**Background**

Laboratories fill, chill, warm and sterilise samples in 50 mL conical tubes. They need a small open wire rack that holds eight of them through all these steps, so that nobody moves tubes between racks. A wire-goods shop will make it.

**Goals**

- Hold eight capped tubes, leaning 3° at most. Caps of upright tubes must not touch.
- Load from above with one hand; a tube let go in its place sinks to its seat by its own weight.
- Scales can be read from the side without lifting a tube.
- At least 25 mm of tube and cap stands above the rack, to grip.
- Tips stay at least 2 mm above the bench, and sink 1 mm at most when the rack is full.
- A 10 N knock on any wire leaves no bend. With its foot frozen to a shelf, the rack bears a 20 N push along its top.
- Empty mass under 160 g, so that twelve fit in a 2 kg parcel.

**Constraints**

- Tube: 116 mm long with its cap; body 29.3 mm below the cap, narrowing to 28 mm; cone 15 mm long, ending in a flat 5.5 mm tip with a 1 mm edge radius; cap 35.5 mm across and 13 mm high. Full weight 70 g.
- The rack stands in existing freezer compartments, 153 x 85 mm inside. Loaded height 135 mm at most.
- From -80 °C to steam at 121 °C; water baths, 70% ethanol and dilute bleach. It must drain without pockets.
- 20,000 racks a year, at a factory cost of 3 euros or less.
- The shop has no pickling bath, and there is no budget for forming tools made for this product alone.

## Design

**What the tubes and the freezer demand**

Eight full tubes weigh 8 x 0.69 = 5.5 N, so strength under load is easy. The hard demands are geometric: caps wider than bodies, a short compartment, and a tip that must find its seat unaided. Knocks and the frozen foot set the wire and the welds.

**Decisions**

1. **Two rows of four.** One row of eight caps is 8 x 35.5 = 284 mm long, against 153 mm available. Two rows at a 37.5 mm pitch leave 2 mm between upright caps. The coated rack is 149.3 x 79.1 mm.

2. **Coated mild steel.** Stainless wire needs no paint, but its welds must be pickled to stay rust-free, and the shop would have to buy that outside. At 3 euros a rack I choose S235 wire with 0.2 mm of baked epoxy. The price is that a chip can rust.

3. **Paired dividers.** A single wire between neighbouring tubes would save half the dividers. At this pitch its openings would be 35.5 mm clear when coated, and a tube would lean about 8.6°. One wire on each side of every opening makes the opening independent of the pitch: 31 mm bare, 30.6 mm coated.

4. **Two guiding grids over a pair of rails.** With only a top grid, nothing but friction would stop a tip sliding along its seat. A second grid 45 mm below the first fixes the angle. The body measures about 29.0 mm at the top grid and 28.4 mm at the middle one, so the play is 0.8 and 1.1 mm a side. The wires that stop a tube along its row can be only 44 mm apart in height, so the lean is (0.8 + 1.1)/44, about 2.5°. The top frame's centre line is 86 mm above the base frame's, which leaves about 28 mm of tube and cap to grip.

5. **A slot that catches a leaning tip.** Until the rails hold it, a tube can also lean across its row, where the guiding wires are only 43 mm apart in height and allow a slope of 0.045. At rail height its tip can then be 1.1 + 39 x 0.045 = 2.9 mm off centre. The rails are 11.6 mm apart, so each crest is 5.8 mm from the middle. The tip's flat has a radius of 2.25 mm inside its rounded edge, of which the lean leaves 2.2 mm, so without friction it slips in up to 3.6 mm off centre. A 6 mm bare slot would catch only 2.1 mm. Friction asks for more: plastic on epoxy needs a slope of about 0.2 to slide, and righting the tube takes 5/82 = 0.06 on top, as its weight hangs 5 mm inside the tip's edge and leans on the top grid 82 mm higher. Rails 10.5 mm apart would leave 0.15 mm in hand, a slope of only 0.15/(1 + 1.55) = 0.06, and the tip would stay on the crest. At 11.6 mm it has 0.7 mm in hand and a slope of about 0.28. The coated slot is 8.5 mm clear, and the seated tip hangs 2.5 mm above the bench.

6. **Heavy wire where it carries, light wire where it guides.** Frames, rails and uprights are 2.7 mm; dividers are 1.6 mm. A rail spans 146.2 mm and takes 1.4 N downwards from four tubes, which bends it 0.10 mm. The cones also push it sideways by 0.14 mm. Together these lower the tip by about 0.3 mm; with 1.6 mm rails it would sink 2.3 mm. Dividers of 2.7 mm would add 43 g and break the mass limit.

7. **Cross dividers sprung under the long ones.** Both sets lie on top of the frame, so they meet at one level. Long dividers under the frame would miss the cross dividers by about 2 mm and span 146 mm unsupported; a 10 N knock would then make 10 x 146.2/4/0.40 = 910 MPa. Instead the cross dividers dip 1.35 mm and are welded beneath the long ones. Spans fall to 33 mm, and with the crossings held still the same knock makes 10 x 33.2/8/0.40, about 103 MPa. The welder presses the dip into straight wire with 12 N at most, which saves 240,000 bending jobs a year.

8. **Four uprights outside the long sides.** They leave the openings free. Placed between the wires of a divider pair they would have 0.3 mm a side, which the coat would fill. At 49.5 mm from the middle they clear the nearest divider by 7.4 mm. Their lower ends stay 0.3 mm above the underside of the base frame, so the rack cannot rock on them.

9. **No handle.** Loaded caps reach 119 mm. A bail with 25 mm of finger room above them would pass the 135 mm limit. The user lifts by the top frame.

**Making 27 wires**

- **Frames (3):** bent from coil with four equal bends, 3.15 mm inside radius. The ends meet in the front side, 8 mm from the middle of the nearest weld and 41.6 mm from the nearest bend. TIG welding upsets no wire, so the blank is the finished 427.1 mm. The seam is dressed flush.
- **Rails (4), uprights (4), long dividers (4), cross dividers (12):** straightened, cut and deburred with a 0.3 mm chamfer, because a coat thins on sharp edges.
- **Crossings:** resistance welded, the decks in a grooved jig and the uprights in a spacer fixture. Wires sink into each other by 0.25 mm at dividers and 0.3 mm at rails and uprights, against stops.
- **Coat:** degrease, phosphate, epoxy powder, cure; all after welding.
- **Bought:** no finished parts, just stock such as wire and powder. The tubes are the user's.

**Order of assembly**

1. Cut the straight wires; bend, close and dress the frames.
2. Weld four rails across one frame.
3. On each of the other two, lay six cross dividers, then two long dividers; press the crossings down and weld.
4. Stack the three decks on spacers with the openings over the slots.
5. Weld two uprights to the front, turn the fixture, and weld two to the back.
6. Check squareness and rocking, then coat, cure and gauge all eight places.

**Check against the brief**

- Eight tubes, upright caps apart: met as drawn, 2 mm when centred and 0.4 mm when two upright tubes have shifted towards each other.
- Lean: met as drawn, about 2.5°. Openings may measure up to 31 mm coated, though: the lean is then (1.0 + 1.3)/44, or 3.0°, shifted caps all but touch, and a leaning tip stays on the crest with only about 0.2 mm in hand. That limit must come down before release.
- Loads with one hand and sinks to its seat by itself: to be tested. At the worst lean as drawn, the tip's edge meets the coated rail on a slope of about 0.28 and needs about 0.26, so by calculation it slides in, but a coat with more grip than I assume could hold it. Wider rails would bring the tips too near the bench. Tubes are dropped in at full lean before release. A tilted tube may also catch on the middle grid; it is then raised, straightened and lowered again.
- Scales readable: missed behind the wires, met elsewhere. Each grid's frame hides a band about 3 mm high, and an upright crosses each end tube; turning the tube brings its scale out from behind the upright, but not from behind the frames. Any frame that guides a tube covers some of its scale, so I ask the buyer before release: may a tube be lifted to read a level hidden there?
- Grip above the rack: met, about 28 mm.
- Tips above the bench: met as drawn, 2.2 mm when full. Rails 0.3 mm further apart would bring them to the 2 mm limit, so the spacing needs a tolerance. Sinking: met, 0.3 mm.
- 10 N knock: met by calculation for rails and frames (at most 10 x 146.2/4/1.93 = 189 MPa) and uprights (10 x 45/4/1.93 = 58 MPa), against 235 MPa. Dividers aren't shown to pass: their crossings give a little, which raises the 103 MPa, and pressing in the bow takes the cross dividers past yield (12 x 71.2/4/0.40 = 534 MPa if elastic), so they may take a further set. The stress left after springback must be worked out, then tested; if it is too high, they need harder wire or a preformed dip.
- 20 N push: to be tested. An upright's weld, 1.8 mm across, twists off at about π x 1.8³/12 x 136 = 207 N mm, so the twelve give 12 x 207/86 = 29 N. Their setdown is 11% of the wire, under the usual 15%, so weld samples come first.
- Empty mass: met. 15.8 cm³ of steel is 124 g, and the coat adds about 8 g.
- Compartment and height: met, 149.3 x 79.1 mm, and 119 mm loaded. End caps that lean outwards make it about 152 mm long, still inside 153; with 31 mm openings they would fill it.
- Drainage: met; open round wire, no pockets.
- Cold, steam and disinfectants: to be tested on coated racks.
- Yearly volume: served by straight cut wires and one frame for all decks, but not shown: the shop must confirm time for 76 crossings a rack, 1.52 million a year.
- Cost: not costed. Mild steel, two wire sizes and unbent dividers serve it. The shop must price it, and say whether the bending pins it has give the frames' 3.15 mm radius.

Three weak spots remain. Two tubes leaning towards each other can touch caps; curing that needs a pitch near 39.6 mm and a rack over 155 mm long, which the compartment refuses. Nothing stops a tube turning, so opening a cap takes a second hand. Nothing holds a tube down either, so one with under about 37 mL in it (13 g of tube and cap, 50 g of water displaced) can float in a bath up to the top grid. I ask the buyer how deep the baths are; a hold-down may have to be added.

design.py (build123d, millimetres) builds the pieces and their assembly, and ends with product, the parts list, where each made piece names the folder of its shop programs. Its other words: bodies: what moves as one, the first standing still; joins: how the copies of a body hold; joints: a tree, each at 0 in the pose drawn; loose: taken away before the rest moves; order: each copy with the way it comes from, and how far; show: about six seconds of the product at work; comes_out: pulls right out; carries: the load of its use; yearly: how many are made in a year; spec: the ratings, loads, sizes and flows of such a product; fills: oil, gas, sand, potting or vacuum in a vessel, not drawn.

FILE: design.py
"""Epoxy-coated wire rack for eight 50 mL conical tubes, with four tubes in it."""
from math import atan, cos, degrees, pi, tan

from build123d import *


# Wire, bare: the epoxy coat adds 0.2 a side
HEAVY = 2.7  # 12 gauge: frames, rails, uprights
LIGHT = 1.6  # 16 gauge: dividers
END_CHAMFER = 0.3  # deburred ends hold the coat
# Crossed wires sink into each other as they are welded, until the electrodes meet their stops
HEAVY_SETDOWN = 0.3  # rails and uprights: a weld 1.8 across
LIGHT_SETDOWN = 0.25  # dividers

# Places. Each opening is a "tube 50 hole": 30.2 to 31 clear when coated, pitch 36 or more.
COLUMNS = 4
OPENING = 31
PITCH = 37.5
COLUMN_X = [(i - (COLUMNS - 1) / 2) * PITCH for i in range(COLUMNS)]
ROW_Y = [-PITCH / 2, PITCH / 2]

# Frames
FRAME_X = COLUMN_X[-1] + (OPENING + HEAVY) / 2  # centre lines
FRAME_Y = ROW_Y[-1] + (OPENING + HEAVY) / 2
LENGTH = 2 * FRAME_X + HEAVY
WIDTH = 2 * FRAME_Y + HEAVY
CORNER_R = 4.5  # centre line
SEAM_X = -27  # TIG butt weld in the front side, clear of bends, other welds and the tubes; dressed flush
MIDDLE_RISE = 41  # above the base frame
TOP_RISE = 86
DECK_Z = [HEAVY / 2 + rise for rise in (0, MIDDLE_RISE, TOP_RISE)]

# Dividers: one wire on each side of an opening, so they run in pairs
GUIDE = (OPENING + LIGHT) / 2
CROSS_X = sorted([x + GUIDE for x in COLUMN_X[:-1]] + [x - GUIDE for x in COLUMN_X[1:]])
LONG_Y = [ROW_Y[0] + GUIDE, ROW_Y[1] - GUIDE]
DIVIDER_Z = [z + (HEAVY + LIGHT) / 2 - LIGHT_SETDOWN for z in DECK_Z[1:]]
DIP = LIGHT - LIGHT_SETDOWN  # the cross dividers are cut straight; the welder springs them down under the long ones
BOW_R = (FRAME_Y**2 + DIP**2) / (2 * DIP)
BOW_ANGLE = degrees(WIDTH / BOW_R)

# Rails: the cone's tip sits in the slot of each pair
RAIL_SPACING = 11.6  # 8.5 clear when coated: a leaning tube's tip slides in despite friction
RAIL_Y = [y + side * RAIL_SPACING / 2 for y in ROW_Y for side in (-1, 1)]
RAIL_Z = DECK_Z[0] + HEAVY - HEAVY_SETDOWN

# Uprights: the rear pair mirrors the front pair
UPRIGHT_X = 49.5
UPRIGHT_Y = FRAME_Y + HEAVY - HEAVY_SETDOWN
UPRIGHT_LENGTH = TOP_RISE + HEAVY
UPRIGHT_LIFT = 0.3  # the rack stands on its base frame and can't rock on an upright's end
UPRIGHT_Z = UPRIGHT_LIFT + UPRIGHT_LENGTH / 2

# "tube 50": the user's 50 mL conical tube and its screw cap
TUBE_D = 29.3
CAPPED_LENGTH = 116
SHOULDER_D = 28
CONE_LENGTH = 15
TIP_D, TIP_EDGE_R = 5.5, 1
TUBE_WALL = 1
CAP_D = 35.5
CAP_HEIGHT = 13
CAP_EDGE_R = 1.2
CAP_TOP = 1.5
GATE_D, GATE_DEPTH = 3, 0.3  # dimple in the cap's top
THREAD_D, THREAD_PITCH, THREAD_STARTS, THREAD_LENGTH = 32, 3, 2, 10
THREAD_LEAD = THREAD_STARTS * THREAD_PITCH
CAP_TURN = 360 * (CAP_HEIGHT - CAP_TOP) / THREAD_LEAD  # until the skirt clears the rim
TUBE_LENGTH = CAPPED_LENGTH - CAP_TOP
CAP_Z = CAPPED_LENGTH - CAP_HEIGHT
MARK_ML = [2.5 * i for i in range(2, 21)]
MARK_WIDTH, MARK_DEPTH = 0.3, 0.15
LONG_MARK, SHORT_MARK = 80, 50  # degrees of arc
MARKS_FACE = -110  # degrees from +x
CONE = atan((SHOULDER_D - TIP_D) / 2 / CONE_LENGTH)
TIP_Z = RAIL_Z + (TIP_D / 2 + HEAVY / 2 / cos(CONE) - RAIL_SPACING / 2) / tan(CONE)  # cone on both rails
TUBE_XY = [(COLUMN_X[column], ROW_Y[row]) for column, row in ((0, 1), (1, 0), (2, 0), (3, 1))]
TUBE_TRAVEL = CAPPED_LENGTH + 4  # until the tip is above its neighbours' caps


def make_frame():
    with BuildPart() as frame:
        with BuildLine() as path:
            FilletPolyline((-FRAME_X, -FRAME_Y), (FRAME_X, -FRAME_Y), (FRAME_X, FRAME_Y), (-FRAME_X, FRAME_Y),
                           radius=CORNER_R, close=True)
        with BuildSketch(Plane(path.wire() @ 0, z_dir=path.wire() % 0)):
            Circle(HEAVY / 2)
        sweep(path=path.wire())
    return frame.part


def straight_wire(diameter, length):
    """A cut length along x, about its middle."""
    with BuildPart() as wire:
        with BuildSketch(Plane.YZ):
            Circle(diameter / 2)
        extrude(amount=length / 2, both=True)
        chamfer(wire.faces().filter_by(GeomType.PLANE).edges(), END_CHAMFER)
    return wire.part


def make_rail():
    return straight_wire(HEAVY, LENGTH)


def make_upright():
    return straight_wire(HEAVY, UPRIGHT_LENGTH)


def make_long_divider():
    return straight_wire(LIGHT, LENGTH)


def make_cross_divider():
    """Along y, bowed as its welds hold it; the origin is in the middle of the dip."""
    with BuildPart() as divider:
        with BuildLine(Plane.YZ) as path:
            CenterArc((0, BOW_R), BOW_R, start_angle=-90 - BOW_ANGLE / 2, arc_size=BOW_ANGLE)
        with BuildSketch(Plane(path.line @ 0, z_dir=path.line % 0)):
            Circle(LIGHT / 2)
        sweep(path=path.wire())
        chamfer(divider.faces().filter_by(GeomType.PLANE).edges(), END_CHAMFER)
    return divider.part


def make_tube():
    """The origin is at the tip."""
    neck_z = TUBE_LENGTH - THREAD_LENGTH
    taper = (TUBE_D - SHOULDER_D) / 2 / (neck_z - CONE_LENGTH)
    bore_r, floor_r = SHOULDER_D / 2 - TUBE_WALL, TIP_D / 2 - TUBE_WALL / 2
    cone_volume = pi / 3 * (CONE_LENGTH - TUBE_WALL) * (bore_r**2 + bore_r * floor_r + floor_r**2)
    with BuildPart() as tube:
        with BuildSketch(Plane.XZ):
            Polygon((0, 0), (TIP_D / 2, 0), (SHOULDER_D / 2, CONE_LENGTH), (TUBE_D / 2, neck_z),
                    (THREAD_D / 2, neck_z), (THREAD_D / 2, TUBE_LENGTH), (TUBE_D / 2 - TUBE_WALL, TUBE_LENGTH),
                    (bore_r, CONE_LENGTH), (floor_r, TUBE_WALL), (0, TUBE_WALL), align=None)
        revolve(axis=Axis.Z)
        fillet(tube.faces().sort_by(Axis.Z)[0].edges(), TIP_EDGE_R)
        for ml in MARK_ML:  # graduations, at the level of that volume
            level_r = (bore_r**3 + 3 * taper * (1000 * ml - cone_volume) / pi) ** (1 / 3)
            arc = SHORT_MARK if ml % 5 else LONG_MARK
            with BuildSketch(Plane.XZ.rotated((0, 0, MARKS_FACE - arc / 2))):
                with Locations((level_r + TUBE_WALL, CONE_LENGTH + (level_r - bore_r) / taper)):
                    Rectangle(2 * MARK_DEPTH, MARK_WIDTH)
            revolve(axis=Axis.Z, revolution_arc=arc, mode=Mode.SUBTRACT)
    return tube.part


def make_cap():
    """The origin is at the skirt's edge; the ceiling seals on the tube's rim."""
    with BuildPart() as cap:
        with BuildSketch():
            Circle(CAP_D / 2)
        extrude(amount=CAP_HEIGHT)
        fillet(cap.faces().sort_by(Axis.Z)[-1].edges(), CAP_EDGE_R)
        with BuildSketch():
            Circle(THREAD_D / 2)
        extrude(amount=CAP_HEIGHT - CAP_TOP, mode=Mode.SUBTRACT)
        with Locations((0, 0, CAP_HEIGHT)):
            Hole(GATE_D / 2, GATE_DEPTH)
    return cap.part


if __name__ == "__main__":
    frame, rail, upright = make_frame(), make_rail(), make_upright()
    cross_divider, long_divider = make_cross_divider(), make_long_divider()
    tube, cap = make_tube(), make_cap()
    assembly = Compound(children=[
        *[Location((0, 0, z)) * frame for z in DECK_Z],  # Frame
        *[Location((0, y, RAIL_Z)) * rail for y in RAIL_Y],  # Rail
        *[Location((x, 0, z - DIP)) * cross_divider for z in DIVIDER_Z for x in CROSS_X],  # Cross divider
        *[Location((0, y, z)) * long_divider for z in DIVIDER_Z for y in LONG_Y],  # Long divider
        *[Rot(Z=side) * Location((x, -UPRIGHT_Y, UPRIGHT_Z), (0, 90, 0)) * upright
          for side in (0, 180) for x in (-UPRIGHT_X, UPRIGHT_X)],  # Upright
        *[Location((x, y, TIP_Z)) * tube for x, y in TUBE_XY],  # Tube
        *[Location((x, y, TIP_Z + CAP_Z)) * cap for x, y in TUBE_XY],  # Cap
    ])


def copies(name, first, last):
    return [f"{name}-{n}" for n in range(first, last + 1)]


UP = [0, 0, 1]
RAILS, UPRIGHTS = copies("Rail", 1, 4), copies("Upright", 1, 4)
GRIDS = {"middle grid": ("Frame-2", copies("Cross divider", 1, 6), copies("Long divider", 1, 2)),
         "top grid": ("Frame-3", copies("Cross divider", 7, 12), copies("Long divider", 3, 4))}
TUBES = range(1, len(TUBE_XY) + 1)
WIRE = {"material": "mild steel S235", "finish": "#2f52a2 epoxy"}
THREAD = {"d": THREAD_D, "pitch": THREAD_PITCH, "starts": THREAD_STARTS}
WARE = {"bought": "conical centrifuge tube 50 mL with screw cap", "prop": True}
FULL_TUBE_N = 0.57  # tube, cap and 45 mL of water
LOADED_RACK_N = 3.5  # with its four tubes
CAP_GRIP = [*TUBE_XY[1], TIP_Z + CAP_Z + CAP_HEIGHT / 2]
TUBE_ACT = {"joint": "lift 2", "grip": "Cap-2", "at": CAP_GRIP, "hold": "Frame-1",
            "by": ["weight"], "source": "worked"}  # an upright tube clears both grids
CAP_ACT = {"joint": "unscrew 2", "grip": "Cap-2", "at": CAP_GRIP, "hold": "Tube-2",
           "by": [["Cap-2", "Tube-2"]], "source": "usual for 50 mL tubes"}

product = {
    "name": "Wire rack for eight 50 mL conical tubes",
    "yearly": 20000,
    "pieces": {
        "Frame": {"folder": "frame", **WIRE},
        "Rail": {"folder": "rail", **WIRE},
        "Cross divider": {"folder": "cross_divider", **WIRE},
        "Long divider": {"folder": "long_divider", **WIRE},
        "Upright": {"folder": "upright", **WIRE},
        "Tube": {**WARE, "material": "PP medical", "finish": "clear", "grams": 10,
                 "threads": [{**THREAD, "male": True, "from": [0, 0, TUBE_LENGTH],
                              "to": [0, 0, TUBE_LENGTH - THREAD_LENGTH]}]},
        "Cap": {**WARE, "material": "PP medical", "finish": "#30499a plastic", "grams": 3,
                "threads": [{**THREAD, "male": False, "from": [0, 0, 0], "to": [0, 0, CAP_HEIGHT - CAP_TOP]}]},
    },
    "bodies": {"rack": [], **{f"tube {n}": [f"Tube-{n}"] for n in TUBES},
               **{f"cap {n}": [f"Cap-{n}"] for n in TUBES}},
    # Cross-wire resistance welds; those between long and cross dividers lie under the coat
    # Each frame is first TIG welded to itself at SEAM_X, which a join of two copies can't say
    "joins": [[wire, "Frame-1", "weld"] for wire in RAILS]
    + [[wire, hoop, "weld"] for hoop, cross, long in GRIDS.values() for wire in cross + long]
    + [[upper, lower, "weld"] for _, cross, long in GRIDS.values() for upper in long for lower in cross]
    + [[wire, hoop, "weld"] for wire in UPRIGHTS for hoop in copies("Frame", 1, 3)],
    "joints": [{"name": f"lift {n}", "type": "slide", "on": "rack", "moves": f"tube {n}", "at": [x, y, TIP_Z],
                "axis": UP, "range": [0, TUBE_TRAVEL], "loose": True} for n, (x, y) in zip(TUBES, TUBE_XY)]
    + [{"name": f"unscrew {n}", "type": "screw", "on": f"tube {n}", "moves": f"cap {n}", "at": [x, y, TIP_Z + CAP_Z],
        "axis": UP, "pitch": THREAD_LEAD, "range": [0, CAP_TURN], "comes_out": True}
       for n, (x, y) in zip(TUBES, TUBE_XY)],
    # The three decks really stand on spacers while the uprights are welded on; the coat comes before the tubes
    "order": [
        *[{"group": name, "steps": [{"put": [hoop]}, {"put": cross, "from": UP, "travel": 10},
                                    {"put": long, "from": UP, "travel": 10}]}
          for name, (hoop, cross, long) in GRIDS.items()],
        {"put": ["Frame-1"]},
        {"put": RAILS, "from": UP, "travel": 10},
        {"put": UPRIGHTS[:2], "from": [0, -1, 0], "travel": 10},
        *[{"put": [f"@{name}"], "from": [0, 1, 0], "travel": 80} for name in GRIDS],
        {"put": UPRIGHTS[2:], "from": [0, 1, 0], "travel": 10},
        *[{"put": [f"Tube-{n}", f"Cap-{n}"], "from": UP, "travel": TUBE_TRAVEL} for n in TUBES],
    ],
    "show": [{"move": {"lift 2": TUBE_TRAVEL}, "seconds": 1.2}, {"move": {"unscrew 2": CAP_TURN}, "seconds": 1.2},
             {"move": {"unscrew 2": 0}, "seconds": 1.2}, {"move": {"lift 2": 0, "lift 4": TUBE_TRAVEL}, "seconds": 1.2},
             {"move": {"lift 4": 0}, "seconds": 1.2}],
    "fills": [{"in": f"Tube-{n}", "of": "water", "litres": 0.045} for n in TUBES],
    "carries": [{"on": RAILS, "newtons": 5.5}],  # eight full tubes
    "spec": {
        "size": [149, 80, None],  # nominal; coated, the rack is 149.3 x 79.1 x 90.4 without its tubes
        "mates": [["Frame-3", "tube 50 hole"]],  # square openings, formed by the frame and its dividers
        "wetted": ["Tube-2", "Cap-2"],  # the rack itself never touches the sample
        "meets": ["water", "ethanol", "bleach", "autoclave"],
        "range_c": [-80, 121],
        "use": "wet",
        "celsius": [-80, 121],
        "acts": [
            {"act": "tube from hole", **TUBE_ACT, "from": 0, "to": TUBE_TRAVEL,
             "curve": [[0, FULL_TUBE_N], [TUBE_TRAVEL, FULL_TUBE_N]]},
            {"act": "screw cap open", **CAP_ACT, "from": 0, "to": CAP_TURN, "curve": [[0, 250], [30, 20], [CAP_TURN, 5]]},
            {"act": "screw cap close", **CAP_ACT, "from": CAP_TURN, "to": 0, "curve": [[CAP_TURN, 5], [30, 20], [0, 500]]},
            {"act": "tube into hole", **TUBE_ACT, "from": TUBE_TRAVEL, "to": 0,
             "curve": [[TUBE_TRAVEL, -FULL_TUBE_N], [0, -FULL_TUBE_N]]},
            # pinched across the top frame's two long sides at mid-length, over the centre of mass, so that it hangs level
            {"act": "lift", "mate": "bench", "from": 0, "to": 50, "grip": "Frame-3", "at": [0, 0, DECK_Z[2]],
             "by": ["weight"], "curve": [[0, LOADED_RACK_N], [50, LOADED_RACK_N]], "source": "worked"},
        ],
    },
}
